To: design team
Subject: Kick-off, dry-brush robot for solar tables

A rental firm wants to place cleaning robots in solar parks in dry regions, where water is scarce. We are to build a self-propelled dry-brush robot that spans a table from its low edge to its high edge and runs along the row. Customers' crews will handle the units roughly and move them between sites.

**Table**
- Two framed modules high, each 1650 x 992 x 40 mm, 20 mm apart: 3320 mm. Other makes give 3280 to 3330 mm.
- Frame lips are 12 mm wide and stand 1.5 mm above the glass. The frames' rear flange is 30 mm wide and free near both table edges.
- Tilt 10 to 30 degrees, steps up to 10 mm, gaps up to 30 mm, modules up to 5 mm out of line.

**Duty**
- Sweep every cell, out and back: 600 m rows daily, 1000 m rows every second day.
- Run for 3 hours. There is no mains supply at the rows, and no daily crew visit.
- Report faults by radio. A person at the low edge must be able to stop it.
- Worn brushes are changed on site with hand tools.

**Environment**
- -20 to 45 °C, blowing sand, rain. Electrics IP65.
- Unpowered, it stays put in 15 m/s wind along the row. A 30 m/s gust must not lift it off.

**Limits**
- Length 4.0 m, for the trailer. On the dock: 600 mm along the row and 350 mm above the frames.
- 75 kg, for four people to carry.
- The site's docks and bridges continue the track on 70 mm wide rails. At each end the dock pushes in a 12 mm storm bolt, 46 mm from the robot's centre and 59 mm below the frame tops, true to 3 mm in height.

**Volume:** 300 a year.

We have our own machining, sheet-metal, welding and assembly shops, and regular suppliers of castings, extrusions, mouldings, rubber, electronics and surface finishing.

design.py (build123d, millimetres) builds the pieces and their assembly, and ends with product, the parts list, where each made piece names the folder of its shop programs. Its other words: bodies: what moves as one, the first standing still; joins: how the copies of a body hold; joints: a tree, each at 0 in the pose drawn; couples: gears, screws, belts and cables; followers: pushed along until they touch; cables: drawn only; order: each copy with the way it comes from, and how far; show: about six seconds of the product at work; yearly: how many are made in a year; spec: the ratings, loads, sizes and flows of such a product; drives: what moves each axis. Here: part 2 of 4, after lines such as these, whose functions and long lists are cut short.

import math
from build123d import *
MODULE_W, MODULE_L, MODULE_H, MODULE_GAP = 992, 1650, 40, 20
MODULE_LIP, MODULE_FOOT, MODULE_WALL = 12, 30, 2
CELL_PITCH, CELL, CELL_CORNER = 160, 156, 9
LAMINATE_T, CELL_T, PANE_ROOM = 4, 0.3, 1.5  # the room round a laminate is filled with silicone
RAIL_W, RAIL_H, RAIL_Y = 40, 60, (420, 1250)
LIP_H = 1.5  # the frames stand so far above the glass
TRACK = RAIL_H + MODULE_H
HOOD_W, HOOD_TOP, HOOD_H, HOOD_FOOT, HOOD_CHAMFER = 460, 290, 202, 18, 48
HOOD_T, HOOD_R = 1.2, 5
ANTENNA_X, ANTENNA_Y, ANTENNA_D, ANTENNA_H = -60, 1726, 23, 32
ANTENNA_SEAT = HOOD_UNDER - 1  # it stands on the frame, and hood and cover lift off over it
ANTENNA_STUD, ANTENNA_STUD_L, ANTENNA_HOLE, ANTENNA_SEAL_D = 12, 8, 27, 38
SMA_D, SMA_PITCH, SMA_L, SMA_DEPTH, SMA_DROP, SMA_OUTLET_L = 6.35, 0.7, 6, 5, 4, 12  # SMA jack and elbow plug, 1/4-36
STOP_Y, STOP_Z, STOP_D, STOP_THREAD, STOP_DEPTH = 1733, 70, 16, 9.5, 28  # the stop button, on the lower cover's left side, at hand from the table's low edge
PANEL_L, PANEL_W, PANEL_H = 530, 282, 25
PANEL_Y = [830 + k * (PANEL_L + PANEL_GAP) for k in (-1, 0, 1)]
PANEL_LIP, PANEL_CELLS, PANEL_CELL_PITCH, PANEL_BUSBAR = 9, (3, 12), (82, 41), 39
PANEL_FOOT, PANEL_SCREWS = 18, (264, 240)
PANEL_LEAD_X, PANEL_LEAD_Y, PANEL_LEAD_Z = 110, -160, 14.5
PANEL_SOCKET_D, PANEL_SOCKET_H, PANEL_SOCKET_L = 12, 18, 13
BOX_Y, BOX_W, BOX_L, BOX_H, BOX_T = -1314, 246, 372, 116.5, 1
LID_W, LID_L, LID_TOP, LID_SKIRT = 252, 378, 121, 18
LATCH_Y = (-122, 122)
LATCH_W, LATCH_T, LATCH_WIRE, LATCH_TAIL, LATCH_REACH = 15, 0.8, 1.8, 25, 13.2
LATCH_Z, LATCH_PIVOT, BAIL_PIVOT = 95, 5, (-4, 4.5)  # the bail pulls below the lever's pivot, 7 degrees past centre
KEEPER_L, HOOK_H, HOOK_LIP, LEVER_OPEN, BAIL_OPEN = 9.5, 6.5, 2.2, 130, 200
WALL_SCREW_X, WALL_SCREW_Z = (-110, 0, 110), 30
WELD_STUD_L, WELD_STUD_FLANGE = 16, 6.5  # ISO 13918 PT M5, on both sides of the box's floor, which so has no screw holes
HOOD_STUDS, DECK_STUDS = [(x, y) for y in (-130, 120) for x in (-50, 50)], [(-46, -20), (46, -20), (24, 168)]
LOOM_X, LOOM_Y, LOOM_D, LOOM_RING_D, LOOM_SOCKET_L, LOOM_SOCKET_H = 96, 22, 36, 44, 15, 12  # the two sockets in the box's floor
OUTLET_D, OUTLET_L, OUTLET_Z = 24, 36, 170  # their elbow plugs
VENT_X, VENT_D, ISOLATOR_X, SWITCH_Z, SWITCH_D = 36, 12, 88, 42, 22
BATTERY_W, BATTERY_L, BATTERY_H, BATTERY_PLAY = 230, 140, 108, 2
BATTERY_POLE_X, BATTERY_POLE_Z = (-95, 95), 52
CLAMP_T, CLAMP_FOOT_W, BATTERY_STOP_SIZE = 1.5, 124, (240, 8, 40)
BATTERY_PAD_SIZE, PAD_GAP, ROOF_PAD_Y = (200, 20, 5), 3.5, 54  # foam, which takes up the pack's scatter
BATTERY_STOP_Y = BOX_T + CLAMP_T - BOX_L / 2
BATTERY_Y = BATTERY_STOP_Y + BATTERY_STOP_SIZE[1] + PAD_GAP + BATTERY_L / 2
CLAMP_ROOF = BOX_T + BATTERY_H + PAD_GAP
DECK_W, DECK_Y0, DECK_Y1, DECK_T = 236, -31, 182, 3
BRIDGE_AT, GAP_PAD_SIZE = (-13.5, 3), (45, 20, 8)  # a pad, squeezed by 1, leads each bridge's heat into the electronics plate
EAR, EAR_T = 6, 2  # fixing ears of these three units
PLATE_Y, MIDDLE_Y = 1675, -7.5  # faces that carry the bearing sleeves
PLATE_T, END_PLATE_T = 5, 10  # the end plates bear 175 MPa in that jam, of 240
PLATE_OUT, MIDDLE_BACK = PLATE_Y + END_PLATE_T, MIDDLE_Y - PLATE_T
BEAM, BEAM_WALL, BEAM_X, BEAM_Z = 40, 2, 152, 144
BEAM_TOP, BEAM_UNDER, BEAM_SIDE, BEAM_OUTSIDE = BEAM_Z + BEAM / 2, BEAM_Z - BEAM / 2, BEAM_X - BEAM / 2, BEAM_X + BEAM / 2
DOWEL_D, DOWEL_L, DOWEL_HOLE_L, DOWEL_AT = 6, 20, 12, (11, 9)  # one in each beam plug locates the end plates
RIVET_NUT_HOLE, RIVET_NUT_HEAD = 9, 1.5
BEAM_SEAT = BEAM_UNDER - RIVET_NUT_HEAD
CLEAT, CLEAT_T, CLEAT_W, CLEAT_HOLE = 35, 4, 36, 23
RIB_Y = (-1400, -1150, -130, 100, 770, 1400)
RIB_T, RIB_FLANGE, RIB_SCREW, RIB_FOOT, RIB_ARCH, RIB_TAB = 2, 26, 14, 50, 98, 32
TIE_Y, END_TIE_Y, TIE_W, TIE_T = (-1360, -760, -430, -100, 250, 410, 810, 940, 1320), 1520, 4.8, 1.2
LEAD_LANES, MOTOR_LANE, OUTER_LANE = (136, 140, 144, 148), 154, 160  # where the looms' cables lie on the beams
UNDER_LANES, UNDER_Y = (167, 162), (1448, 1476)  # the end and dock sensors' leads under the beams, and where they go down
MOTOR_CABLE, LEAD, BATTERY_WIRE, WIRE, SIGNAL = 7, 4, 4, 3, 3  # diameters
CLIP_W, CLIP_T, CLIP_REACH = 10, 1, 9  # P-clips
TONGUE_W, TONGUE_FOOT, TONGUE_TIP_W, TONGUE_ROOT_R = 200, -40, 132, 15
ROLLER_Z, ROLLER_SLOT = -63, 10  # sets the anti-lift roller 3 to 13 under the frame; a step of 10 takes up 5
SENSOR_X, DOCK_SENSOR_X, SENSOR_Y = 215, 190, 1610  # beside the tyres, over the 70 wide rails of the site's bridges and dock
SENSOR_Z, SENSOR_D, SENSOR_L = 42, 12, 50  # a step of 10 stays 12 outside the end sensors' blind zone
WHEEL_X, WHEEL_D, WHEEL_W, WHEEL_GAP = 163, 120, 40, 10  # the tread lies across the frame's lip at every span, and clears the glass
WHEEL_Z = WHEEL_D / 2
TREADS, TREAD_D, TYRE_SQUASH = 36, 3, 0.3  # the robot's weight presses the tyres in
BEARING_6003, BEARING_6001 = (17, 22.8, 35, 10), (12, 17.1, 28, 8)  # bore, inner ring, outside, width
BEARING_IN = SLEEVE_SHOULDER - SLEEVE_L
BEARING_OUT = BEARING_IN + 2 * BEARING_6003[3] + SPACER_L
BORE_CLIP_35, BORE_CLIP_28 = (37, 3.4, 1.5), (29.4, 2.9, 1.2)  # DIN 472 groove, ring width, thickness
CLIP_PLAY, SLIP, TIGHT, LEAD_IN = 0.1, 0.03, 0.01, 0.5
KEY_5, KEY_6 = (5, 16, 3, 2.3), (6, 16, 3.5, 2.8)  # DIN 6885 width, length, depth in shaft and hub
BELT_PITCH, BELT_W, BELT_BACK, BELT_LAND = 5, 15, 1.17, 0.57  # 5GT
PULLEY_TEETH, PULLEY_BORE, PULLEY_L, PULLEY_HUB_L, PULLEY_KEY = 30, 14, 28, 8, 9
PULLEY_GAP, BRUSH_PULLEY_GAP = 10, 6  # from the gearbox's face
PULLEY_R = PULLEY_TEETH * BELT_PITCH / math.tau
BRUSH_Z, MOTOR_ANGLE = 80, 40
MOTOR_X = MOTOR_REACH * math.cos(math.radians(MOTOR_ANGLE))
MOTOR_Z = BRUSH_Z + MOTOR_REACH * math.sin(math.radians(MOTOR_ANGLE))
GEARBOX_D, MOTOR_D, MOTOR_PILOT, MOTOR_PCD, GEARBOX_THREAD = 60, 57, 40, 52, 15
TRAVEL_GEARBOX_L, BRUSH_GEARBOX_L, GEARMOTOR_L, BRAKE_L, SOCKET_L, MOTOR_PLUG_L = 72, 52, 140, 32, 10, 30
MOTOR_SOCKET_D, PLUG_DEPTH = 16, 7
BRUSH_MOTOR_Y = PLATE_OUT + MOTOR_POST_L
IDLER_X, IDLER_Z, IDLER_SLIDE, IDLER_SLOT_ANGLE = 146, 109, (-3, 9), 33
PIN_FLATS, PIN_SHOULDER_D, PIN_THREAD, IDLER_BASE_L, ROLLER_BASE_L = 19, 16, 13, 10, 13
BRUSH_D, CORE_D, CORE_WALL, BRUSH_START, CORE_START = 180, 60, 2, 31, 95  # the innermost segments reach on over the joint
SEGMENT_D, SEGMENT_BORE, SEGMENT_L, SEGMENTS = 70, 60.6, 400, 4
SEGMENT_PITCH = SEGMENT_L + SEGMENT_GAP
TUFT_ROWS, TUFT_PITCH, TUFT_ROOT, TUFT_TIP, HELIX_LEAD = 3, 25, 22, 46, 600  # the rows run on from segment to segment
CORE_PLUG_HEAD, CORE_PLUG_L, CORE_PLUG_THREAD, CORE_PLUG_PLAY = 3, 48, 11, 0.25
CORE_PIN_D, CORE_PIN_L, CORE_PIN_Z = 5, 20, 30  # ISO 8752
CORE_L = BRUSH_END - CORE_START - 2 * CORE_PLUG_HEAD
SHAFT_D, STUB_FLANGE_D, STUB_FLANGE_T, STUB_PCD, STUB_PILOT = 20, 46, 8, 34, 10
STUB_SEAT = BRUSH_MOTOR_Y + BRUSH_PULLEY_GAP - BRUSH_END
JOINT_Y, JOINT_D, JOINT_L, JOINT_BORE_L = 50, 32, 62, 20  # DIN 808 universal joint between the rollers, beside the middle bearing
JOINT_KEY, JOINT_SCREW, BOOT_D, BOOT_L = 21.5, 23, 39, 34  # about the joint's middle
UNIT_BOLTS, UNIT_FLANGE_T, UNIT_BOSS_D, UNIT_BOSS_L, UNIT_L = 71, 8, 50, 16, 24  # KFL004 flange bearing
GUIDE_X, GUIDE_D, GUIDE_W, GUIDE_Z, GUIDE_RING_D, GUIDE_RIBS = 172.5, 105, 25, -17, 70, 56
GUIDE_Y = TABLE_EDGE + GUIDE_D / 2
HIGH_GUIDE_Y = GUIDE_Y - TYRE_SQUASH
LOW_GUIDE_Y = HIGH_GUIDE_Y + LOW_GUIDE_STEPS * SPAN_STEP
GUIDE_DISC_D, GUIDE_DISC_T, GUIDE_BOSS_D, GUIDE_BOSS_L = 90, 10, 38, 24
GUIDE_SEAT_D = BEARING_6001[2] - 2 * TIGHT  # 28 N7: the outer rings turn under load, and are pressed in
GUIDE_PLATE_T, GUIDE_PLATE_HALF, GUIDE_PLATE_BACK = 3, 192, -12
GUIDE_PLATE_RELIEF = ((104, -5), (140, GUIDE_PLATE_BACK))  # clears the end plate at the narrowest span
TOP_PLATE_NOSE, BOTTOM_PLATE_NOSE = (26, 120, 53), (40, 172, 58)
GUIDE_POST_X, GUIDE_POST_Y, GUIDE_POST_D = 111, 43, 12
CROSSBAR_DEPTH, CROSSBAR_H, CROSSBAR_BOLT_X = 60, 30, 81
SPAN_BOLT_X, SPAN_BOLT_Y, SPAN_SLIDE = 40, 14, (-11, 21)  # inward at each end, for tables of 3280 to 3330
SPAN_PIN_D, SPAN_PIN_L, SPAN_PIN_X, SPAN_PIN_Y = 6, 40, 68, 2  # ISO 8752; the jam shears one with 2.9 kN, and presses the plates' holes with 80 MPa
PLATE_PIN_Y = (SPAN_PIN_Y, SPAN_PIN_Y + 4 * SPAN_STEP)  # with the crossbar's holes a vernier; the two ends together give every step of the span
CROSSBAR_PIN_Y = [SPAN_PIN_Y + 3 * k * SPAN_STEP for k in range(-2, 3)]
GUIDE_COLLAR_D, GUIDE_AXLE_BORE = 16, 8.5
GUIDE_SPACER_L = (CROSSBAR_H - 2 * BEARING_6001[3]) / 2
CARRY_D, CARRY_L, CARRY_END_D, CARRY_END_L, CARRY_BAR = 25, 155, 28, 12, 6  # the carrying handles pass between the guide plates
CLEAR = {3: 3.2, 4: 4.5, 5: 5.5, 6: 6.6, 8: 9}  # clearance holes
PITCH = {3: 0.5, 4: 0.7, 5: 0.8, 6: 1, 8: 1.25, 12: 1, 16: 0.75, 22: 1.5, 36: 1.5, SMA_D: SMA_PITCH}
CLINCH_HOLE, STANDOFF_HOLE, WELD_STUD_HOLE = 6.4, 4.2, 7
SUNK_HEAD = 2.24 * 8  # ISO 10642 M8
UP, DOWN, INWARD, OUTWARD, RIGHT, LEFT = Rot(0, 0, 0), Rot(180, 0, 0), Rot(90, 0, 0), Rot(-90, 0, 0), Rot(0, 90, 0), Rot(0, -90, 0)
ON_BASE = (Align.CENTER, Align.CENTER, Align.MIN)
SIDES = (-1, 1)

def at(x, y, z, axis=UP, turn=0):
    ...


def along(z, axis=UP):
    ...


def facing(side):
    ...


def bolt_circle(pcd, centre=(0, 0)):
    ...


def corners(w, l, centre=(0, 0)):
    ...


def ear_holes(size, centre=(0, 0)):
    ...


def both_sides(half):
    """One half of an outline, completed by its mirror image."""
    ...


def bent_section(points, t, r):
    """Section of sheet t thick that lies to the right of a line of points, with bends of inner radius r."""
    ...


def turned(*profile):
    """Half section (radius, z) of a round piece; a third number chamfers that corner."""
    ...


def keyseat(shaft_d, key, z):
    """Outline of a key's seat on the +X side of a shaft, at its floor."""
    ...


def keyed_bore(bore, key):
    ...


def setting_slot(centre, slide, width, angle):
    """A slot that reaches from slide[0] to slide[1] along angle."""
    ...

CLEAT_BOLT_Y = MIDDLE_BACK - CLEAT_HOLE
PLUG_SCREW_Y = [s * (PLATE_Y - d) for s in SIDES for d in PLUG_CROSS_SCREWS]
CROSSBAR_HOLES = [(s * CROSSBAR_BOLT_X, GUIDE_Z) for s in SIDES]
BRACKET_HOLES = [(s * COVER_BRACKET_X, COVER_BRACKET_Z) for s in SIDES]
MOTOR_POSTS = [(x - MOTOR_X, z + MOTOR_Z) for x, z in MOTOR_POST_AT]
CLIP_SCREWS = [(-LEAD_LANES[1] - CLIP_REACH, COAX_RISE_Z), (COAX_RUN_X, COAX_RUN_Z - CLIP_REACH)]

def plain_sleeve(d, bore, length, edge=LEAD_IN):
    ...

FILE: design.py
# Brush

SEGMENT_Z = [BRUSH_START - CORE_START - CORE_PLUG_HEAD + k * SEGMENT_PITCH for k in range(SEGMENTS)]
CORE_SCREW_Z, CORE_PINS = [z + SEGMENT_L / 2 for z in SEGMENT_Z], (CORE_PIN_Z, CORE_L - CORE_PIN_Z)
CORE_PLUG_D = CORE_D - 2 * CORE_WALL - CORE_PLUG_PLAY
MIDDLE_SHAFT_REACH, JOINT_STUB_REACH = CORE_START + JOINT_Y, CORE_START - JOINT_Y  # from their flanges to the joint's middle
JOINT_FLOOR = JOINT_L / 2 - JOINT_BORE_L


def make_brush_core():
    with BuildPart() as core:
        with BuildSketch():
            Circle(CORE_D / 2)
            Circle(CORE_D / 2 - CORE_WALL, mode=Mode.SUBTRACT)
        extrude(amount=CORE_L)
        with Locations(*[at(0, 0, z, OUTWARD) for z in CORE_SCREW_Z]):
            Hole(CLEAR[5] / 2, CORE_D)
        with Locations(*[at(-CORE_D / 2, 0, z, LEFT) for z in CORE_PINS]):
            Hole(CORE_PIN_D / 2, 2 * CORE_WALL)
    return core.part


def make_core_plug():
    """Takes a flanged shaft; its face lies on Z = 0. Both plugs of a core are bonded in one jig, which holds their bores in line, and pinned. Worn segments slide off over the head."""
    head = CORE_D / 2 - 0.25
    with BuildPart() as plug:
        revolve(turned((SHAFT_D / 2, 0, LEAD_IN), (head, 0, LEAD_IN), (head, CORE_PLUG_HEAD), (CORE_PLUG_D / 2, CORE_PLUG_HEAD),
                       (CORE_PLUG_D / 2, CORE_PLUG_L, 1), (SHAFT_D / 2, CORE_PLUG_L)), Axis.Z)
        with Locations(*[at(*p, 0, DOWN) for p in bolt_circle(STUB_PCD)]):
            Hole(5 / 2, CORE_PLUG_THREAD + 1)
            Hole((5 - PITCH[5]) / 2, CORE_PLUG_THREAD + 4)
        with Locations(at(-CORE_PLUG_D / 2, 0, CORE_PLUG_HEAD + CORE_PIN_Z, LEFT)):
            Hole(CORE_PIN_D / 2, CORE_PLUG_D / 2)
    return plug.part


JOURNAL_R = (SHAFT_D - SLIP) / 2


def flanged_shaft(tip, seat):
    """A shaft that is screwed to a core plug's face at Z = 0; tip: the half section of its far end; seat: diameter, key and place of its keyseat."""
    with BuildPart() as shaft:
        revolve(turned((0, -STUB_PILOT), (JOURNAL_R, -STUB_PILOT, LEAD_IN), (JOURNAL_R, 0), (STUB_FLANGE_D / 2, 0, LEAD_IN), (STUB_FLANGE_D / 2, STUB_FLANGE_T, LEAD_IN),
                       (JOURNAL_R, STUB_FLANGE_T), *tip), Axis.Z)
        extrude(keyseat(*seat), seat[1][0], mode=Mode.SUBTRACT)
        with Locations(*bolt_circle(STUB_PCD)):
            Hole(CLEAR[5] / 2)
    return shaft.part


def make_stub_shaft():
    pulley, end = (PULLEY_BORE - SLIP) / 2, STUB_SEAT + PULLEY_L
    return flanged_shaft([(JOURNAL_R, STUB_SEAT, LEAD_IN), (pulley, STUB_SEAT), (pulley, end, LEAD_IN), (0, end)], (PULLEY_BORE, KEY_5, STUB_SEAT + PULLEY_KEY))


def joint_shaft(reach):
    end = reach - JOINT_FLOOR - 0.5
    return flanged_shaft([(JOURNAL_R, end, LEAD_IN), (0, end)], (SHAFT_D, KEY_6, reach - JOINT_KEY))


def make_middle_shaft():
    """The lower roller's, through the middle bearing into the joint."""
    return joint_shaft(MIDDLE_SHAFT_REACH)


def make_joint_stub():
    """The upper roller hangs on the joint by it."""
    return joint_shaft(JOINT_STUB_REACH)


# Guide bars

CROSSBAR_Y = PLATE_OUT + CROSSBAR_DEPTH / 2
CROSSBAR_PIN_HOLES = [(s * SPAN_PIN_X, HIGH_GUIDE_Y + y - CROSSBAR_Y) for s in SIDES for y in CROSSBAR_PIN_Y]
PLATE_PIN_HOLES = [(s * SPAN_PIN_X, y) for s in SIDES for y in PLATE_PIN_Y]


def make_crossbar():
    with BuildPart() as bar:
        with BuildSketch(Plane.YZ):
            RectangleRounded(CROSSBAR_DEPTH, CROSSBAR_H, 1)
        extrude(amount=TONGUE_W / 2, both=True)
        with Locations(*[at(s * CROSSBAR_BOLT_X, 0, 0, OUTWARD) for s in SIDES], *[at(s * SPAN_BOLT_X, GUIDE_Y + SPAN_BOLT_Y - CROSSBAR_Y, 0) for s in SIDES]):
            Hole(CLEAR[8] / 2)
        with Locations(*CROSSBAR_PIN_HOLES):
            Hole(SPAN_PIN_D / 2)
    return bar.part


def make_carrying_handle():
    """It is screwed onto a crossbar bolt, and tightened with a bar through its collar."""
    collar = CARRY_L - CARRY_END_L
    with BuildPart() as handle:
        revolve(turned((0, 0), (CARRY_D / 2, 0, LEAD_IN), (CARRY_D / 2, collar), (CARRY_END_D / 2, collar, 1), (CARRY_END_D / 2, CARRY_L, 2), (0, CARRY_L)), Axis.Z)
        with Locations(DOWN):
            Hole(8 / 2, PIN_THREAD)
            Hole((8 - PITCH[8]) / 2, PIN_THREAD + 3)
        with Locations(at(0, 0, CARRY_L - CARRY_END_L / 2, RIGHT)):
            Hole(CARRY_BAR / 2)
    return handle.part


def guide_plate(end_y, nose_x, nose_y):
    with BuildPart() as plate:
        with BuildSketch() as outline:
            Polygon(*both_sides([*GUIDE_PLATE_RELIEF, (GUIDE_PLATE_HALF, GUIDE_PLATE_BACK), (GUIDE_PLATE_HALF, end_y), (nose_x, nose_y)]), align=None)
            fillet(outline.vertices(), 12)
            with GridLocations(2 * GUIDE_X, 0, 2, 1):
                Circle(GUIDE_AXLE_BORE / 2, mode=Mode.SUBTRACT)
            with Locations(*[(s * GUIDE_POST_X, GUIDE_POST_Y) for s in SIDES]):
                Circle(CLEAR[6] / 2, mode=Mode.SUBTRACT)
            for s in SIDES:
                add(setting_slot((s * SPAN_BOLT_X, SPAN_BOLT_Y), SPAN_SLIDE, CLEAR[8], 90), mode=Mode.SUBTRACT)  # sets the span to the table
            with Locations(*PLATE_PIN_HOLES):
                Circle(SPAN_PIN_D / 2, mode=Mode.SUBTRACT)
        extrude(amount=GUIDE_PLATE_T)
    return plate.part


def make_top_guide_plate():
    return guide_plate(*TOP_PLATE_NOSE)


def make_bottom_guide_plate():
    return guide_plate(*BOTTOM_PLATE_NOSE)


def make_guide_post():
    return plain_sleeve(GUIDE_POST_D, CLEAR[6], CROSSBAR_H)


def make_guide_spacer():
    return plain_sleeve(GUIDE_COLLAR_D, BEARING_6001[0] + 0.2, GUIDE_SPACER_L, 0.3)


def make_guide_axle():
    seat, top = (BEARING_6001[0] - TIGHT) / 2, CROSSBAR_H - 0.5
    with BuildPart() as axle:
        revolve(turned((GUIDE_AXLE_BORE / 2, 0), (GUIDE_COLLAR_D / 2, 0, 0.3), (GUIDE_COLLAR_D / 2, GUIDE_SPACER_L), (seat, GUIDE_SPACER_L),
                       (seat, top, LEAD_IN), (GUIDE_AXLE_BORE / 2, top)), Axis.Z)
    return axle.part


def make_guide_hub():
    seat, width, (groove, _, clip) = GUIDE_SEAT_D / 2, BEARING_6001[3], BORE_CLIP_28
    boss, disc, end, clip_end = GUIDE_BOSS_D / 2, GUIDE_DISC_T / 2, GUIDE_BOSS_L / 2, -width - clip - CLIP_PLAY
    with BuildPart() as hub:
        revolve(turned((seat, -end, LEAD_IN), (boss, -end, LEAD_IN), (boss, -disc), (GUIDE_DISC_D / 2, -disc), (GUIDE_DISC_D / 2, disc), (boss, disc), (boss, end, LEAD_IN),
                       (seat - 2, end), (seat - 2, width), (seat, width), (seat, -width), (groove / 2, -width), (groove / 2, clip_end), (seat, clip_end)), Axis.Z)
    return hub.part


def make_guide_tyre():
    """Moulded round the rim of the hub's disc."""
    with BuildPart() as tyre:
        with BuildSketch(Plane.XZ) as section:
            with Locations((GUIDE_RING_D / 2, 0)):
                Rectangle((GUIDE_D - GUIDE_RING_D) / 2, GUIDE_W, align=(Align.MIN, Align.CENTER))
            fillet(section.vertices().group_by(Axis.X)[-1], 5)
            Rectangle(GUIDE_DISC_D, GUIDE_DISC_T, mode=Mode.SUBTRACT)
        revolve(axis=Axis.Z)
        with PolarLocations(GUIDE_D / 2, GUIDE_RIBS, 180 / GUIDE_RIBS):
            Hole(1.2)
    return tyre.part


# Bought fasteners

BUTTON_HEAD = {5: (9.5, 2.75, 3), 6: (10.5, 3.3, 4), 8: (14, 4.4, 5)}  # ISO 7380 diameter, height, socket
CAP_HEAD = {5: (8.5, 4), 8: (13, 6)}  # ISO 4762 diameter, socket
FLANGE_HEAD = {5: (11.8, 8, 5.4), 6: (14.2, 10, 6.6), 8: (18, 13, 8.1)}  # DIN 6921 flange, flats, height; a DIN 6923 nut is as high as its thread is thick
LOCK_NUT = {4: (7, 3.2, 5), 5: (8, 4.7, 6.2)}  # ISO 10511 flats, hexagon's height, height
FLANGE_T, SMALL_WASHER_T, CLINCH_H = 1.2, 1, 2


def hexagon(flats, z):
    with BuildSketch(Plane.XY.offset(z)) as outline:
        RegularPolygon(flats / 2, 6, major_radius=False)
    return outline.sketch


def make_button_screw(d, length):
    head, height, socket = BUTTON_HEAD[d]
    with BuildPart() as screw:
        revolve(turned((0, -length), (d / 2, -length, 0.6), (d / 2, 0), (head / 2, 0), (head / 2, 0.2 * height), (0.38 * head, 0.7 * height), (0.24 * head, height), (0, height)), Axis.Z)
        extrude(hexagon(socket, height), -0.6 * height, mode=Mode.SUBTRACT)
    return screw.part


def make_cap_screw(d, length):
    head, socket = CAP_HEAD[d]
    with BuildPart() as screw:
        revolve(turned((0, -length), (d / 2, -length, 0.6), (d / 2, 0), (head / 2, 0), (head / 2, d, 0.4), (0, d)), Axis.Z)
        extrude(hexagon(socket, d), -d / 2, mode=Mode.SUBTRACT)
    return screw.part


def make_sunk_screw(length):
    """M8; Z = 0 is the top of its head."""
    with BuildPart() as screw:
        revolve(turned((0, -length), (4, -length, 0.6), (4, 4 - SUNK_HEAD / 2), (SUNK_HEAD / 2, 0), (0, 0)), Axis.Z)
        extrude(hexagon(5, 0), -3.5, mode=Mode.SUBTRACT)
    return screw.part


def make_pan_screw(d, length, head, height):
    with BuildPart() as screw:
        revolve(turned((0, -length), (d / 2, -length, d / 8), (d / 2, 0), (head / 2, 0), (head / 2, height, height / 2), (0, height)), Axis.Z)
        with Locations(at(0, 0, height), at(0, 0, height, turn=90)):
            Box(head / 2, d / 5, height, mode=Mode.SUBTRACT)
    return screw.part


def make_set_screw(length):
    with BuildPart() as screw:
        revolve(turned((0, -length), (2.5, -length, 0.7), (2.5, 0), (0, 0)), Axis.Z)
        extrude(hexagon(2.5, 0), -2, mode=Mode.SUBTRACT)
    return screw.part


def make_flange_bolt(d, length):
    rim, flats, height = FLANGE_HEAD[d]
    with BuildPart() as bolt:
        revolve(turned((0, -length), (d / 2, -length, 0.6), (d / 2, 0), (rim / 2, 0), (rim / 2, FLANGE_T), (0, FLANGE_T)), Axis.Z)
        extrude(hexagon(flats, 0), height)
    return bolt.part


def make_flange_nut(d):
    rim, flats, _ = FLANGE_HEAD[d]
    with BuildPart() as nut:
        Cylinder(rim / 2, FLANGE_T, align=ON_BASE)
        extrude(hexagon(flats, 0), d)
        Hole(d / 2)
    return nut.part


def make_nut(d, flats, height):
    with BuildPart() as nut:
        extrude(hexagon(flats, 0), height)
        Hole(d / 2)
    return nut.part


def make_lock_nut(d):
    flats, nut_h, height = LOCK_NUT[d]
    with BuildPart() as nut:
        extrude(hexagon(flats, 0), nut_h)
        Cylinder(0.47 * flats, height, align=ON_BASE)
        Hole(d / 2)
    return nut.part


def make_weld_stud():
    with BuildPart() as stud:
        revolve(turned((0, 0), (WELD_STUD_FLANGE / 2, 0), (WELD_STUD_FLANGE / 2, 1, 0.25), (2.5, 1), (2.5, WELD_STUD_L, LEAD_IN), (0, WELD_STUD_L)), Axis.Z)
    return stud.part


def make_dowel():
    with BuildPart() as dowel:
        revolve(turned((0, 0), (DOWEL_D / 2, 0, 0.6), (DOWEL_D / 2, DOWEL_L, 0.6), (0, DOWEL_L)), Axis.Z)
    return dowel.part


def make_spring_pin(d, length):
    with BuildPart() as pin:
        add(plain_sleeve(d, 0.6 * d, length))
        Box(0.6, d, length, align=(Align.CENTER, Align.MAX, Align.MIN), mode=Mode.SUBTRACT)
    return pin.part


def make_rivet_nut():
    # The collar that folds up behind the wall is left off
    r = RIVET_NUT_HOLE / 2
    with BuildPart() as nut:
        revolve(turned((3, -14), (r, -14, LEAD_IN), (r, 0), (6.5, 0), (6.5, RIVET_NUT_HEAD), (3.6, RIVET_NUT_HEAD), (3.6, -7.5), (3, -7.5)), Axis.Z)
    return nut.part


def beam_tie(over, under=()):
    """Round a beam and the cables over and under it, given as corners (lane, height) from the outside in and from the inside out; +X points away from the brush."""
    half = BEAM / 2
    with BuildPart() as tie:
        with BuildSketch(Plane.XZ):
            bundle = Polygon((half, -half), (half, half), *[(x - BEAM_X, half + h) for x, h in over], (-half, half), (-half, -half), *[(x - BEAM_X, -half - h) for x, h in under], align=None, mode=Mode.PRIVATE)
            offset(bundle, TIE_T)
            add(bundle, mode=Mode.SUBTRACT)
        extrude(amount=TIE_W / 2, both=True)
        with Locations(at(4 - half, 0, -half - TIE_T, DOWN)):
            Box(8, 8, 5, align=ON_BASE)
    return tie.part


def make_cable_tie():
    return beam_tie([(OUTER_LANE + LEAD / 2, LEAD), (MOTOR_LANE + 2, MOTOR_CABLE), (MOTOR_LANE - 2, MOTOR_CABLE), (LEAD_LANES[0] - LEAD / 2, LEAD)])


def make_end_tie():
    """It holds the stop button's or the antenna's lead on top, and the sensors' leads beneath."""
    return beam_tie([(OUTER_LANE + LEAD / 2, LEAD), (LEAD_LANES[1] - LEAD / 2, LEAD)], [(UNDER_LANES[1] - LEAD / 2, LEAD), (UNDER_LANES[0] + LEAD / 2, LEAD)])


def make_cable_clip():
    """Its screw stands on Z, and the lead runs along X."""
    loop = SIGNAL / 2 + CLIP_T
    with BuildPart() as clip:
        with BuildSketch():
            Circle(CLIP_W / 2)
            Rectangle(CLIP_W, CLIP_REACH, align=(Align.CENTER, Align.MIN))
            Circle(CLEAR[5] / 2, mode=Mode.SUBTRACT)
        extrude(amount=2 * CLIP_T)
        with Locations(at(0, CLIP_REACH, loop, RIGHT)):
            Cylinder(loop, CLIP_W)
            Hole(SIGNAL / 2)
    return clip.part


def make_clinch_nut():
    with BuildPart() as nut:
        revolve(turned((2.5, -0.9), (CLINCH_HOLE / 2, -0.9), (CLINCH_HOLE / 2, 0), (4.35, 0), (4.35, CLINCH_H), (2.5, CLINCH_H)), Axis.Z)
    return nut.part


def make_ring(d, bore, height):
    with BuildPart() as ring:
        Cylinder(d / 2, height, align=ON_BASE)
        if bore:
            Hole(bore / 2)
    return ring.part


def make_circlip(groove, width, t, outward):
    """DIN 471 grows outward from its groove, DIN 472 inward."""
    other = groove / 2 + (width if outward else -width)
    with BuildPart() as clip:
        with BuildSketch():
            Circle(max(groove / 2, other))
            Circle(min(groove / 2, other), mode=Mode.SUBTRACT)
            Rectangle(groove / 5, groove, align=(Align.CENTER, Align.MAX), mode=Mode.SUBTRACT)
        extrude(amount=t)
    return clip.part


def make_key(shaft_d, key):
    """Drawn in its seat, about the shaft's axis."""
    with BuildPart() as bar:
        extrude(keyseat(shaft_d, key, 0), key[0])
    return bar.part


def make_grommet(size, t):
    # The inner flange is drawn as a barb
    hole, bore, rim, lip = size[0], size[1], size[2] / 2, 2
    with BuildPart() as grommet:
        revolve(turned((bore / 2, lip), (bore / 2, -t - lip), (hole / 2 - 0.3, -t - lip), (hole / 2 + 0.8, -t), (hole / 2, -t), (hole / 2, 0), (rim, 0), (rim, lip)), Axis.Z)
    return grommet.part


# Bought drive parts

def make_inner_ring(bearing):
    bore, d, _, width = bearing
    with BuildPart() as ring:
        revolve(turned((bore / 2, 0, 0.3), (d / 2, 0), (d / 2, width), (bore / 2, width, 0.3)), Axis.Z)
    return ring.part


def make_outer_ring(bearing):
    return plain_sleeve(bearing[2], bearing[1] + 0.2, bearing[3], 0.3)


UNIT_RING_D, UNIT_GRUB = 30, 20


def make_flange_unit():
    with BuildPart() as housing:
        with BuildSketch():
            Circle(UNIT_BOSS_D / 2 + 2)
            with GridLocations(UNIT_BOLTS, 0, 2, 1):
                Circle(10)
            make_hull()
            with GridLocations(UNIT_BOLTS, 0, 2, 1):
                Circle(CLEAR[8] / 2, mode=Mode.SUBTRACT)
        extrude(amount=UNIT_FLANGE_T)
        Cylinder(UNIT_BOSS_D / 2, UNIT_BOSS_L, align=ON_BASE)
        Hole(UNIT_RING_D / 2 + 0.1)
    return housing.part


def make_flange_unit_ring():
    # One of its two set screws is drawn
    with BuildPart() as ring:
        revolve(turned((SHAFT_D / 2, 1), (UNIT_RING_D / 2, 1), (UNIT_RING_D / 2, UNIT_L, LEAD_IN), (SHAFT_D / 2, UNIT_L)), Axis.Z)
        with Locations(at(0, 0, UNIT_GRUB, LEFT)):
            Cylinder(5 / 2, UNIT_RING_D, align=ON_BASE, mode=Mode.SUBTRACT)
    return ring.part


PULLEY_HUB_D, PULLEY_FLANGE_D, PULLEY_FLANGE_T, PULLEY_SCREW_L = 33, 51, 1.5, 6


def make_pulley():
    tip = PULLEY_R - BELT_LAND
    with BuildPart() as pulley:
        with BuildSketch(Plane.XY.offset(PULLEY_HUB_L)):
            Circle(tip)
            with PolarLocations(tip - 0.5, PULLEY_TEETH):
                Circle(1.65, mode=Mode.SUBTRACT)
        extrude(amount=PULLEY_L - PULLEY_HUB_L)
        with Locations((0, 0, PULLEY_HUB_L), (0, 0, PULLEY_L - PULLEY_FLANGE_T)):
            Cylinder(PULLEY_FLANGE_D / 2, PULLEY_FLANGE_T, align=ON_BASE)
        Cylinder(PULLEY_HUB_D / 2, PULLEY_HUB_L, align=ON_BASE)
        with Locations(DOWN):
            CounterSinkHole(PULLEY_BORE / 2, PULLEY_BORE / 2 + LEAD_IN, counter_sink_angle=90)
        extrude(keyed_bore(PULLEY_BORE, KEY_5), PULLEY_L, mode=Mode.SUBTRACT)
        with Locations(*[at(0, 0, PULLEY_HUB_L / 2, axis) for axis in (RIGHT, OUTWARD)]):
            Cylinder(5 / 2, PULLEY_HUB_D, align=ON_BASE, mode=Mode.SUBTRACT)
    return pulley.part


# Pitch circles (x, height, radius) in the order that each belt meets them; a negative radius bears on its back.
TRAVEL_WHEELS = [(-WHEEL_X, WHEEL_Z, PULLEY_R), (WHEEL_X, WHEEL_Z, PULLEY_R), (IDLER_X, IDLER_Z, -BEARING_6001[2] / 2 - BELT_BACK), (MOTOR_X, MOTOR_Z, PULLEY_R)]
BRUSH_WHEELS = [(0, BRUSH_Z, PULLEY_R), (-MOTOR_X, MOTOR_Z, PULLEY_R)]


def belt_legs(wheels):
    """For each wheel: the heading on which the belt arrives, the angle it wraps, and the straight that follows."""
    runs = []
    for (x0, y0, r0), (x1, y1, r1) in zip(wheels, wheels[1:] + wheels[:1]):
        span = math.hypot(x1 - x0, y1 - y0)
        runs.append((math.atan2(y1 - y0, x1 - x0) - math.asin((r1 - r0) / span), math.sqrt(span ** 2 - (r1 - r0) ** 2)))
    return [(runs[k - 1][0], (runs[k][0] - runs[k - 1][0]) % math.copysign(math.tau, wheels[k][2]), runs[k][1]) for k in range(len(wheels))]


def belt_teeth(wheels):
    """Length of the pitch line, number of teeth, and the place of a first tooth that lies in a groove of the first pulley."""
    legs = belt_legs(wheels)
    length = sum(r * wrap + run for (_, _, r), (_, wrap, run) in zip(wheels, legs))
    return length, round(length / BELT_PITCH), -legs[0][0] * PULLEY_R % BELT_PITCH


def belt_point(wheels, legs, s, out):
    """The point s along the pitch line, and so far outside it."""
    for (x, y, r), (heading, wrap, run) in zip(wheels, legs):
        if s <= r * wrap + run:
            turn, rest = heading + min(s, r * wrap) / r, max(s - r * wrap, 0)
            return x + (r + out) * math.sin(turn) + rest * math.cos(turn), y - (r + out) * math.cos(turn) + rest * math.sin(turn)
        s -= r * wrap + run


def pulley_turns(wheels):
    """How far each pulley is turned about its outward axis, so that its grooves meet the belt's teeth."""
    length, teeth, s = belt_teeth(wheels)
    turns = []
    for (_, _, r), (heading, wrap, run) in zip(wheels, belt_legs(wheels)):
        turns.append(round(-math.degrees(heading + s % (length / teeth) / r), 3) % (360 / PULLEY_TEETH))
        s -= r * wrap + run
    return turns


def make_belt(wheels):
    legs, (length, teeth, first) = belt_legs(wheels), belt_teeth(wheels)
    tooth = [(-1.5, 0), (-0.8, 1.8), (0.8, 1.8), (1.5, 0)]
    with BuildPart() as belt:
        with BuildSketch():
            with BuildLine():
                s = 0
                for (_, _, r), (_, wrap, run) in zip(wheels, legs):
                    marks = [belt_point(wheels, legs, (s + step) % (length - 1e-9), BELT_BACK) for step in (0, r * wrap / 2, r * wrap, r * wrap + run)]
                    ThreePointArc(*marks[:3])
                    Line(*marks[2:])
                    s += r * wrap + run
            make_face()
            Polygon(*[belt_point(wheels, legs, (first + k * length / teeth + along) % length, -BELT_LAND - deep) for k in range(teeth) for along, deep in tooth], align=None, mode=Mode.SUBTRACT)
        extrude(amount=BELT_W / 2, both=True)
    return belt.part


def make_gearbox(length):
    with BuildPart() as gearbox:
        revolve(turned((PULLEY_BORE / 2 + 0.05, 3), (PULLEY_BORE / 2 + 0.05, -length), (GEARBOX_D / 2, -length), (GEARBOX_D / 2, 0, 0.5), (MOTOR_PILOT / 2, 0), (MOTOR_PILOT / 2, 3, LEAD_IN)), Axis.Z)
        with Locations(*bolt_circle(MOTOR_PCD)):
            Hole(5 / 2, GEARBOX_THREAD)
    return gearbox.part


def socket_nose(thread_d, z):
    """The threaded end of a keyed socket, from z downward."""
    with BuildPart() as nose:
        with BuildSketch(Plane.XY.offset(z)):
            Circle(thread_d / 2)
            Circle(thread_d / 2 - 2, mode=Mode.SUBTRACT)
            with Locations((thread_d / 2 - 2, 0)):
                Rectangle(2, 2)
        extrude(amount=-SOCKET_L)
    return nose.part


def motor_case(start, end, socket=True):
    """A length of a gearmotor, counted back from its face; the last one has the socket in its end cap."""
    with BuildPart() as case:
        revolve(turned((0, -start), (0, -end), (MOTOR_D / 2, -end, 2 if socket else 0.5), (MOTOR_D / 2, -start, 0.5)), Axis.Z)
        if socket:
            add(socket_nose(MOTOR_SOCKET_D, -end))
    return case.part


def make_brush_motor():
    return motor_case(BRUSH_GEARBOX_L, GEARMOTOR_L)


def make_travel_motor():
    return motor_case(TRAVEL_GEARBOX_L, GEARMOTOR_L, socket=False)


def make_travel_brake():
    """Springs shut it on the rotor whenever its coil has no current."""
    return motor_case(GEARMOTOR_L, GEARMOTOR_L + BRAKE_L)


def make_motor_shaft(gearbox_l, gap):
    r, end = (PULLEY_BORE - SLIP) / 2, gap + PULLEY_L
    with BuildPart() as shaft:
        revolve(turned((0, -gearbox_l + 0.2), (r, -gearbox_l + 0.2), (r, end, LEAD_IN), (0, end)), Axis.Z)
        extrude(keyseat(PULLEY_BORE, KEY_5, gap + PULLEY_KEY), KEY_5[0], mode=Mode.SUBTRACT)
    return shaft.part


def make_brush_joint():
    """Two keyed hubs, each with a set screw; the cross between them lies in the boot."""
    with BuildPart() as joint:
        Cylinder(JOINT_D / 2, JOINT_L)
        chamfer(joint.edges().filter_by(GeomType.CIRCLE), 1)
        with BuildSketch(Plane.XY.offset(-JOINT_L / 2), Plane.XY.offset(JOINT_FLOOR)):
            add(keyed_bore(SHAFT_D, KEY_6))
        extrude(amount=JOINT_BORE_L, mode=Mode.SUBTRACT)
        with Locations(along(JOINT_L / 2), along(-JOINT_L / 2, DOWN)):
            CounterSinkHole(SHAFT_D / 2, SHAFT_D / 2 + LEAD_IN, 1, 90)
        with Locations(*[at(0, 0, s * JOINT_SCREW, LEFT) for s in SIDES]):
            Cylinder(5 / 2, JOINT_D, align=ON_BASE, mode=Mode.SUBTRACT)
    return joint.part


def make_joint_boot():
    folds = [(BOOT_D / 2 - 2 * (k % 2 == 0), BOOT_L * (k / 6 - 0.5)) for k in range(7)]
    with BuildPart() as boot:
        revolve(turned((JOINT_D / 2, -BOOT_L / 2), *folds, (JOINT_D / 2, BOOT_L / 2)), Axis.Z)
    return boot.part


def circular_plug(thread_d, length):
    """A keyed spigot inside a coupling ring, which screws onto the socket whose end lies on Z = 0."""
    spigot, ring = thread_d / 2 - 2, thread_d / 2 + 2
    with BuildPart() as plug:
        revolve(turned((0, PLUG_DEPTH), (spigot, PLUG_DEPTH, LEAD_IN), (spigot, 0), (thread_d / 2, 0), (thread_d / 2, PLUG_DEPTH), (ring, PLUG_DEPTH, LEAD_IN),
                       (ring, -6, 1), (ring - 2, -6), (spigot, -length), (0, -length)), Axis.Z)
        with Locations((spigot, 0, 0)):
            Box(2.2, 2.2, PLUG_DEPTH, align=ON_BASE, mode=Mode.SUBTRACT)
    return plug.part

def make_panel_socket():
    """It ends the panel's lead, and points down through the hood."""
    r = PANEL_SOCKET_D / 2
    with BuildPart() as socket:
        revolve(turned((0, -4), (r - 2, -4), (r - 2, -PANEL_SOCKET_L), (r, -PANEL_SOCKET_L, LEAD_IN), (r, 0), (r + 2, 0), (r + 2, PANEL_SOCKET_H, 1), (0, PANEL_SOCKET_H)), Axis.Z)
        with Locations((r - 2, 0, -PANEL_SOCKET_L)):
            Box(2, 2, PANEL_SOCKET_L - 4, align=ON_BASE)
    return socket.part


def make_brush_segment():
    with BuildPart() as segment:
        Cylinder(SEGMENT_D / 2, SEGMENT_L, align=ON_BASE)
        Hole(SEGMENT_BORE / 2)
        with Locations(at(0, 0, SEGMENT_L / 2, OUTWARD)):
            Hole(CLEAR[5] / 2, SEGMENT_D)
    return segment.part


def make_brush_tufts():
    """Helical rows of nylon tufts, which work the dust toward the low edge on the pass toward -X."""
    heights = [(k + 0.5) * TUFT_PITCH for k in range(SEGMENT_L // TUFT_PITCH)]
    with BuildPart() as tufts:
        with Locations(*[at(0, 0, z, turn=360 * (z / HELIX_LEAD + row / TUFT_ROWS)) * at(SEGMENT_D / 2, 0, 0, RIGHT) for z in heights for row in range(TUFT_ROWS)]):
            Cone(TUFT_ROOT / 2, TUFT_TIP / 2, (BRUSH_D - SEGMENT_D) / 2, align=ON_BASE)
        Cylinder(BRUSH_D / 2, SEGMENT_L, align=ON_BASE, mode=Mode.INTERSECT)  # trimmed while it turns
    return tufts.part


# Bought electrics and fittings

PANEL_GLASS_TOP = PANEL_H - 1.5


def make_panel_frame():
    with BuildPart() as frame:
        Box(PANEL_W, PANEL_L, PANEL_H, align=ON_BASE)
        chamfer(frame.edges().group_by(Axis.Z)[-1], 0.8)
        Box(PANEL_W - 2 * PANEL_FOOT, PANEL_L - 2 * PANEL_FOOT, PANEL_H, align=ON_BASE, mode=Mode.SUBTRACT)
        with Locations((0, 0, 1.5)):
            Box(PANEL_W - 3, PANEL_L - 3, PANEL_GLASS_TOP - 1.5, align=ON_BASE, mode=Mode.SUBTRACT)
            Box(PANEL_W - 2 * PANEL_LIP, PANEL_L - 2 * PANEL_LIP, PANEL_H, align=ON_BASE, mode=Mode.SUBTRACT)
        with Locations(*corners(*PANEL_SCREWS)):
            Cylinder(4.5, 8, align=ON_BASE)  # rivet nuts
            Cylinder(5 / 2, 8, align=ON_BASE, mode=Mode.SUBTRACT)
    return frame.part


def make_panel_cells():
    """Each cell shows as three fields between its two busbars."""
    (pitch_x, pitch_y), edge = PANEL_CELL_PITCH, (PANEL_CELL_PITCH[0] - PANEL_BUSBAR) / 2
    with BuildPart() as cells:
        with BuildSketch(Plane.XY.offset(PANEL_GLASS_TOP)):
            with GridLocations(pitch_x, pitch_y, *PANEL_CELLS):
                Rectangle(PANEL_BUSBAR - 2.5, pitch_y - 2)
                with GridLocations(PANEL_BUSBAR + edge, 0, 2, 1):
                    Rectangle(edge - 3, pitch_y - 2)
        extrude(amount=CELL_T)
    return cells.part


def make_panel_laminate():
    with BuildPart() as laminate:
        with Locations((0, 0, PANEL_GLASS_TOP - LAMINATE_T)):
            Box(PANEL_W - 3 - 2 * PANE_ROOM, PANEL_L - 3 - 2 * PANE_ROOM, LAMINATE_T, align=ON_BASE)
    return laminate.part


def make_panel_junction_box():
    with BuildPart() as box:
        with BuildSketch(Plane.XY.offset(PANEL_GLASS_TOP - LAMINATE_T)):
            with Locations((PANEL_LEAD_X - 60, PANEL_LEAD_Y)):
                RectangleRounded(50, 60, 3)
        extrude(amount=-11)
        with Locations(at(PANEL_LEAD_X - 35, PANEL_LEAD_Y, PANEL_LEAD_Z, RIGHT)):
            Cylinder(4, 8, align=ON_BASE)
    return box.part


def make_antenna():
    """Its stud ends in an SMA jack."""
    stud, jack = -ANTENNA_STUD_L, -ANTENNA_STUD_L - SMA_L
    with BuildPart() as base:
        revolve(turned((0, jack), (SMA_D / 2, jack, 0.3), (SMA_D / 2, stud), (ANTENNA_STUD / 2, stud, LEAD_IN), (ANTENNA_STUD / 2, 0),
                       (ANTENNA_D / 2, 0), (ANTENNA_D / 2, ANTENNA_H, 1), (0, ANTENNA_H)), Axis.Z)
    return base.part


def make_antenna_plug():
    """An elbow, whose lead leaves toward +X; the jack's end lies on Z = 0."""
    with BuildPart() as plug:
        extrude(hexagon(8, -1), SMA_DEPTH + 1)
        Cylinder(SMA_D / 2, SMA_DEPTH, align=ON_BASE, mode=Mode.SUBTRACT)
        with Locations((0, 0, -SMA_DROP)):
            Box(6, 6, 2 * (SMA_DROP - 1))
        with Locations(at(0, 0, -SMA_DROP, RIGHT)):
            Cylinder(SIGNAL / 2 + 0.5, SMA_OUTLET_L, align=ON_BASE)
    return plug.part


def make_antenna_cap():
    with BuildPart() as cap:
        with Locations((0, 0, ANTENNA_H)):
            Cylinder(ANTENNA_D / 2 - 3, 7, align=ON_BASE)
        fillet(cap.edges().group_by(Axis.Z)[-1], 5)
    return cap.part


def make_sensor():
    """It looks along +Z; the thread runs on over its socket."""
    with BuildPart() as sensor:
        Cylinder(SENSOR_D / 2, SENSOR_L - SOCKET_L, align=(Align.CENTER, Align.CENTER, Align.MAX))
        add(socket_nose(SENSOR_D, SOCKET_L - SENSOR_L))
    return sensor.part


def make_loom_socket():
    """Its flange and sealing ring lie inside the box, on Z = 0."""
    r, ring, neck = LOOM_D / 2, LOOM_RING_D / 2, SOCKET_L - LOOM_SOCKET_L
    with BuildPart() as socket:
        revolve(turned((0, neck), (r, neck), (r, 0), (ring, 0), (ring, 4, 1), (r - 2, 4), (r - 2, LOOM_SOCKET_H, 1), (0, LOOM_SOCKET_H)), Axis.Z)
        add(socket_nose(LOOM_D, neck))
    return socket.part


def elbow_plug(thread_d, drop, outlet_d, outlet_l):
    """Its cables leave toward +Y."""
    with BuildPart() as plug:
        add(circular_plug(thread_d, drop))
        with Locations((0, 0, -drop)):
            Sphere(outlet_d / 2 + 1)
        with Locations(at(0, 0, -drop, OUTWARD)):
            Cylinder(outlet_d / 2, outlet_l, align=ON_BASE)
    return plug.part


def make_loom_plug():
    return elbow_plug(LOOM_D, HOOD_H + BOX_T - LOOM_SOCKET_L - OUTLET_Z, OUTLET_D, OUTLET_L)


def make_vent():
    """Its membrane lets air and damp through, but no water or dust."""
    with BuildPart() as vent:
        revolve(turned((3, -8), (VENT_D / 2, -8, LEAD_IN), (VENT_D / 2, 0), (8, 0), (8, 7, 1.5), (0, 7), (0, 4), (3, 4)), Axis.Z)
        extrude(hexagon(17, 0), 3)
    return vent.part


SWITCH_THREAD, SWITCH_DEPTH = 13, 42


def make_stop_button():
    with BuildPart() as button:
        revolve(turned((0, -STOP_THREAD), (STOP_D / 2, -STOP_THREAD), (STOP_D / 2, 0), (10, 0), (10, 5, 1), (6.5, 5), (6.5, 13), (15, 13, 1), (15, 27), (0, 27)), Axis.Z)
        fillet(button.edges().group_by(Axis.Z)[-1], 7)
    return button.part


def make_stop_contacts():
    """Sealed, with a socket in its back."""
    with BuildPart() as contacts:
        revolve(turned((0, -STOP_DEPTH), (10, -STOP_DEPTH, 1), (10, -STOP_THREAD), (0, -STOP_THREAD)), Axis.Z)
        add(socket_nose(PANEL_SOCKET_D, -STOP_DEPTH))
    return contacts.part


def make_isolator():
    with BuildPart() as switch:
        revolve(turned((0, -SWITCH_DEPTH), (SWITCH_D / 2 - 1, -SWITCH_DEPTH, 1), (SWITCH_D / 2 - 1, -SWITCH_THREAD - 1), (SWITCH_D / 2, -SWITCH_THREAD), (SWITCH_D / 2, 0), (14.5, 0), (14.5, 12, 2), (0, 12)), Axis.Z)
        with BuildSketch(Plane.XY.offset(12)):
            SlotOverall(28, 7, 90)
        extrude(amount=14)
    return switch.part


def make_eared_unit(size):
    """Charger, contactor or fuse holder: a case with two fixing ears and a row of terminals on top."""
    with BuildPart() as unit:
        with BuildSketch():
            SlotOverall(size[0] + 2 * EAR + 10, 10)
            with Locations(*ear_holes(size)):
                Circle(CLEAR[4] / 2, mode=Mode.SUBTRACT)
        extrude(amount=EAR_T)
        with BuildSketch():
            RectangleRounded(size[0], size[1], 2)
        extrude(amount=size[2] - 4)
        with Locations((0, 0, size[2] - 4)):
            Box(size[0] - 4, 10, 4, align=ON_BASE)
    return unit.part


def make_battery():
    with BuildPart() as pack:
        Box(BATTERY_W, BATTERY_L, BATTERY_H, align=ON_BASE)
        fillet(pack.edges(), 3)
        with Locations(*[at(x, BATTERY_L / 2, BATTERY_POLE_Z, OUTWARD) for x in BATTERY_POLE_X]):
            Cylinder(6, 6, align=ON_BASE)
    return pack.part


def make_battery_pad():
    """Foam at its free thickness: one presses the battery against the clamp's leg, two onto the floor."""
    with BuildPart() as pad:
        Box(*BATTERY_PAD_SIZE, align=ON_BASE)
    return pad.part


def make_gap_pad():
    """At its free thickness."""
    with BuildPart() as pad:
        Box(*GAP_PAD_SIZE, align=ON_BASE)
    return pad.part


LEVER_W, LATCH_RAISE = LATCH_W - 2 * LATCH_WIRE - 2, (LID_W - BOX_W) / 2


def make_latch_base():
    """Z = 0 is the face of the lid's skirt, and +X points to the lid."""
    wide = LEVER_W - 2 * LATCH_T - 0.3
    with BuildPart() as base:
        with BuildSketch(Plane.XZ):
            Polygon((-21, -LATCH_RAISE), (2.5, -LATCH_RAISE), (2.5, LATCH_PIVOT), (-2.5, LATCH_PIVOT), (-2.5, 0), (-21, -1), align=None)
            with Locations((0, LATCH_PIVOT)):
                Circle(2.5)
        extrude(amount=wide / 2, both=True)
        with Locations(at(0, 0, LATCH_PIVOT, INWARD)):
            Cylinder(1, LEVER_W + 1)
    return base.part


def make_latch_lever():
    top = LATCH_PIVOT + 3.8
    with BuildPart() as lever:
        with BuildSketch(Plane.XZ):
            Polygon((2.6, 2.4), (2.6, top), (-LATCH_TAIL + 4, top), (-LATCH_TAIL, top + 1.6), (-LATCH_TAIL, top + 0.8), (-LATCH_TAIL + 4, top - LATCH_T), (-7, 1.6), (-3, 1.6), align=None)
            with Locations((0, LATCH_PIVOT)):
                Circle(1.05, mode=Mode.SUBTRACT)
            with Locations(BAIL_PIVOT):
                Circle(LATCH_WIRE / 2 + 0.05, mode=Mode.SUBTRACT)
        extrude(amount=LEVER_W / 2, both=True)
        with Locations((0, 0, 0)):
            Box(2 * LATCH_TAIL, LEVER_W - 2 * LATCH_T, top - LATCH_T, align=ON_BASE, mode=Mode.SUBTRACT)
    return lever.part


def make_latch_bail():
    (x, z), y, end, tip = BAIL_PIVOT, (LATCH_W - LATCH_WIRE) / 2, LATCH_REACH + LATCH_WIRE / 2, LEVER_W / 2 - LATCH_T
    with BuildPart() as bail:
        with BuildLine():
            FilletPolyline((x, -tip, z), (x, -y, z), (end, -y, z), (end, y, z), (x, y, z), (x, tip, z), radius=1.2)
        with BuildSketch(Plane((x, -tip, z), z_dir=(0, -1, 0))):
            Circle(LATCH_WIRE / 2)
        sweep()
    return bail.part


def make_latch_keeper():
    """Its hook curls over the bail, which is caught there until the lever is lifted."""
    back = LATCH_REACH - LATCH_T
    with BuildPart() as keeper:
        with BuildSketch(Plane.XZ):
            add(bent_section([(back, 0), (back, HOOK_H), (LATCH_REACH + HOOK_LIP, HOOK_H)], LATCH_T, LATCH_WIRE / 2))
        extrude(amount=LATCH_W / 4, both=True)
        with Locations((LATCH_REACH, 0, 0)):
            Box(KEEPER_L, LATCH_W, LATCH_T, align=(Align.MIN, Align.CENTER, Align.MIN))
    return keeper.part


# The table

MODULES_AT = corners(MODULE_W + MODULE_GAP, MODULE_L + MODULE_GAP)
LAMINATE_BED = MODULE_H - LIP_H - LAMINATE_T


def frame_section():
    """A module frame's section; its outer face lies on X = 0."""
    bed, ledge = LAMINATE_BED, MODULE_LIP + 6
    with BuildSketch() as section:
        Polygon((0, 0), (0, MODULE_H), (-MODULE_LIP, MODULE_H), (-MODULE_LIP, bed), (-ledge, bed), (-ledge, bed - MODULE_WALL), (-MODULE_WALL, bed - MODULE_WALL),
                (-MODULE_WALL, MODULE_WALL), (-MODULE_FOOT, MODULE_WALL), (-MODULE_FOOT, 0), align=None)
    return section.sketch


def make_module_end_bars():
    """The short sides of two neighbouring frames; they are the robot's track."""
    with BuildPart() as bars:
        with BuildSketch(*[Plane.YZ.offset(x) for x, _ in MODULES_AT[:2]]):
            add(frame_section())
        extrude(amount=MODULE_W / 2, both=True)
    return bars.part


def make_module_side_bars():
    with BuildPart() as bar:
        with BuildSketch(Plane.XZ):
            add(frame_section())
        extrude(amount=MODULE_L / 2 - MODULE_FOOT, both=True)
        with Locations((-MODULE_LIP / 2, 0, LAMINATE_BED)):
            Box(MODULE_LIP, MODULE_L - 2 * MODULE_LIP, MODULE_H - LAMINATE_BED, align=ON_BASE)
    with BuildPart() as bars:
        with Locations(*[at(x + s * MODULE_W / 2, y, 0, turn=90 - 90 * s) for x, y in MODULES_AT for s in SIDES]):
            add(bar.part)
    return bars.part


def make_module_laminates():
    with BuildPart() as laminates:
        with Locations(*[(*p, LAMINATE_BED) for p in MODULES_AT]):
            Box(MODULE_W - 2 * (MODULE_LIP + PANE_ROOM), MODULE_L - 2 * (MODULE_LIP + PANE_ROOM), LAMINATE_T - CELL_T, align=ON_BASE)
    return laminates.part


def make_module_cells():
    with BuildSketch() as cell:
        Rectangle(CELL, CELL)
        chamfer(cell.vertices(), CELL_CORNER)
    with BuildPart() as cells:
        with BuildSketch(Plane.XY.offset(MODULE_H - LIP_H)):
            with Locations(*MODULES_AT):
                with GridLocations(CELL_PITCH, CELL_PITCH, 6, 10):
                    add(cell.sketch)
        extrude(amount=-CELL_T)
    return cells.part


def make_table_rails():
    with BuildPart() as rails:
        with BuildSketch(Plane.YZ):
            with Locations(*[(s * y, -RAIL_H / 2) for s in SIDES for y in RAIL_Y]):
                Rectangle(RAIL_W, RAIL_H)
                Rectangle(RAIL_W - 4, RAIL_H - 4, mode=Mode.SUBTRACT)
        extrude(amount=MODULE_W + MODULE_GAP / 2, both=True)
    return rails.part


# Where the copies stand. Lists run from the lower end to the upper one; the middle comes last.

ROBOT = Pos(0, 0, TRACK - TYRE_SQUASH)
LOW, HIGH = ENDS = [ROBOT * Rot(0, 0, 180), ROBOT]
BOX = ROBOT * at(0, BOX_Y, HOOD_H)


def each(places, *within):
    return [place * inner for place in places for inner in within]


TRAVEL_TURNS, BRUSH_TURNS = pulley_turns(TRAVEL_WHEELS), pulley_turns(BRUSH_WHEELS)
STATIONS = each([*each(ENDS, at(0, PLATE_Y, WHEEL_Z)), LOW * at(0, -MIDDLE_Y, WHEEL_Z)], *[at(s * WHEEL_X, 0, 0, OUTWARD) for s in SIDES])
AXLES = [station * Rot(0, 0, TRAVEL_TURNS[k % 2]) for k, station in enumerate(STATIONS)]
WHEEL_BEARINGS = (along(BEARING_IN), along(BEARING_OUT - BEARING_6003[3]))
MOTORS = [*each(ENDS, at(MOTOR_X, PLATE_Y, MOTOR_Z, OUTWARD)), HIGH * at(-MOTOR_X, BRUSH_MOTOR_Y, MOTOR_Z, OUTWARD)]
MOTOR_SHAFTS = [motor * Rot(0, 0, turn) for motor, turn in zip(MOTORS, (TRAVEL_TURNS[3], TRAVEL_TURNS[3], BRUSH_TURNS[1]))]
STATION_PLATES = [END_PLATE_T, END_PLATE_T, PLATE_T]
PULLEY_SEATS = [*each([*AXLES[:4], *MOTOR_SHAFTS[:2]], along(PULLEY_GAP)), *each([MOTOR_SHAFTS[2], HIGH * at(0, BRUSH_MOTOR_Y, BRUSH_Z, OUTWARD, 90)], along(BRUSH_PULLEY_GAP))]
PULLEY_SCREW_TIPS = ((RIGHT, PULLEY_BORE / 2 - KEY_5[2] + KEY_5[0]), (OUTWARD, (PULLEY_BORE - SLIP) / 2))  # on the key, and on the shaft
MOTOR_SOCKETS = [*each(MOTORS[:2], along(-GEARMOTOR_L - BRAKE_L - SOCKET_L)), MOTORS[2] * along(-GEARMOTOR_L - SOCKET_L)]
PINS = [*each(ENDS, at(IDLER_X, PLATE_OUT, IDLER_Z, OUTWARD)), *each(ENDS, at(0, PLATE_Y, ROLLER_Z, INWARD))]
IDLER_BEARINGS = each(PINS[:2], along(IDLER_BASE_L), along(IDLER_BASE_L + BEARING_6001[3]))
ROLLERS = each(ENDS, at(0, CORE_START + CORE_PLUG_HEAD, BRUSH_Z, OUTWARD, 90))
SEGMENTS_AT = each(ROLLERS, *map(along, SEGMENT_Z))
SEGMENT_BOLTS = each(ROLLERS, *[along(z, OUTWARD) for z in CORE_SCREW_Z])
STUBS, INNER_STUBS = each(ROLLERS, along(CORE_L + CORE_PLUG_HEAD)), each(ROLLERS, along(-CORE_PLUG_HEAD, DOWN))
BRUSH_JOINT = ROBOT * at(0, JOINT_Y, BRUSH_Z, OUTWARD, 90)
UNITS = [*each(ENDS, at(0, PLATE_OUT, BRUSH_Z, OUTWARD)), ROBOT * at(0, MIDDLE_Y, BRUSH_Z, OUTWARD)]
UNIT_RINGS = each(UNITS, Rot(0, 0, 90))
UNIT_HOLES = each(UNITS, *[at(s * UNIT_BOLTS / 2, 0, 0) for s in SIDES])
GUIDES = [LOW * at(0, LOW_GUIDE_Y, GUIDE_Z), HIGH * at(0, HIGH_GUIDE_Y, GUIDE_Z)]
GUIDE_WHEELS = each(GUIDES, *[at(s * GUIDE_X, 0, 0) for s in SIDES])
GUIDE_BEARINGS = each(GUIDE_WHEELS, along(-BEARING_6001[3]), along(0))
GUIDE_POSTS = each(GUIDES, *[at(s * GUIDE_POST_X, GUIDE_POST_Y, 0) for s in SIDES])
SPAN_BOLTS = each(ENDS, *[at(s * SPAN_BOLT_X, GUIDE_Y + SPAN_BOLT_Y, GUIDE_Z) for s in SIDES])
SPAN_PINS = [guide * at(s * SPAN_PIN_X, y, -SPAN_PIN_L / 2) for guide, y in zip(GUIDES, PLATE_PIN_Y[::-1]) for s in SIDES]
OVER_GUIDE, UNDER_GUIDE = along(CROSSBAR_H / 2 + GUIDE_PLATE_T), along(-CROSSBAR_H / 2 - GUIDE_PLATE_T, DOWN)
CROSSBAR_BOLTS = each(ENDS, *[at(x, PLATE_OUT, z, OUTWARD) for x, z in CROSSBAR_HOLES])
SENSOR_BRACKETS = each(ENDS, *[at(s * BEAM_OUTSIDE, SENSOR_Y, 0, turn=90 * s) for s in SIDES])
END_SENSORS = each(ENDS, *[at(s * SENSOR_X, SENSOR_Y, 0) for s in SIDES])
DOCK_SENSORS = [end * at(s * DOCK_SENSOR_X, SENSOR_Y, 0) for end, s in zip(ENDS, SIDES)]  # both on the right beam
PLUG_SCREWS = [ROBOT * at(s * BEAM_SIDE, y, BEAM_Z, facing(-s)) for s in SIDES for y in PLUG_SCREW_Y]
CABLE_CLIPS = [HIGH * at(x, PLATE_Y, z, INWARD, turn) for (x, z), turn in zip(CLIP_SCREWS, (-90, 0))]
POSTS = [HIGH * at(x, PLATE_OUT, z, OUTWARD) for x, z in MOTOR_POSTS]
BRACKET_BOLTS = [LOW * at(x, PLATE_OUT, z, OUTWARD) for x, z in BRACKET_HOLES]
RIBS = [ROBOT * at(0, y, 0, turn=180 * (y > 0)) * at(0, RIB_SCREW, 0, INWARD) for y in RIB_Y]  # their flanges face the ends
RIVET_NUTS = [ROBOT * at(s * BEAM_X, y, BEAM_UNDER, DOWN) for y in (*RIB_Y, CLEAT_BOLT_Y) for s in SIDES]
CLEAT_BOLTS = [ROBOT * at(s * BEAM_X, MIDDLE_BACK - CLEAT_T, BEAM_SEAT - CLEAT_HOLE, INWARD) for s in SIDES]
PANELS = [ROBOT * at(0, y, HOOD_H) for y in PANEL_Y]
PANEL_SOCKETS = each(PANELS, at(PANEL_LEAD_X, PANEL_LEAD_Y, 0))
ANTENNA = ROBOT * at(ANTENNA_X, ANTENNA_Y, ANTENNA_SEAT)
STOP_BUTTON = LOW * at(HOOD_W / 2 - HOOD_T, STOP_Y, STOP_Z, RIGHT)
LOOM_SOCKETS = [BOX * at(s * LOOM_X, LOOM_Y, BOX_T) for s in SIDES]
VENT, ISOLATOR = [BOX * at(x, BOX_L / 2, SWITCH_Z, OUTWARD) for x in (VENT_X, ISOLATOR_X)]
WELD_STUDS = [*[BOX * at(*p, 0, DOWN) for p in HOOD_STUDS], *[BOX * at(*p, BOX_T) for p in DECK_STUDS]]
STUD_WASHERS = [stud * along(grip) for stud, grip in zip(WELD_STUDS, [HOOD_T] * len(HOOD_STUDS) + [DECK_T + CLAMP_T] * 2 + [DECK_T])]
BATTERY_PADS = [BOX * at(0, BATTERY_STOP_Y + BATTERY_STOP_SIZE[1], WALL_SCREW_Z, OUTWARD), *[BOX * at(0, BATTERY_Y + s * ROOF_PAD_Y, CLAMP_ROOF, DOWN) for s in SIDES]]
LATCHES = [BOX * Rot(0, 0, 90 - 90 * s) * at(LID_W / 2, y, LATCH_Z, RIGHT, 180) for s in SIDES for y in LATCH_Y]
WALL_SCREWS = [BOX * at(x, -BOX_L / 2, WALL_SCREW_Z, INWARD) for x in WALL_SCREW_X]
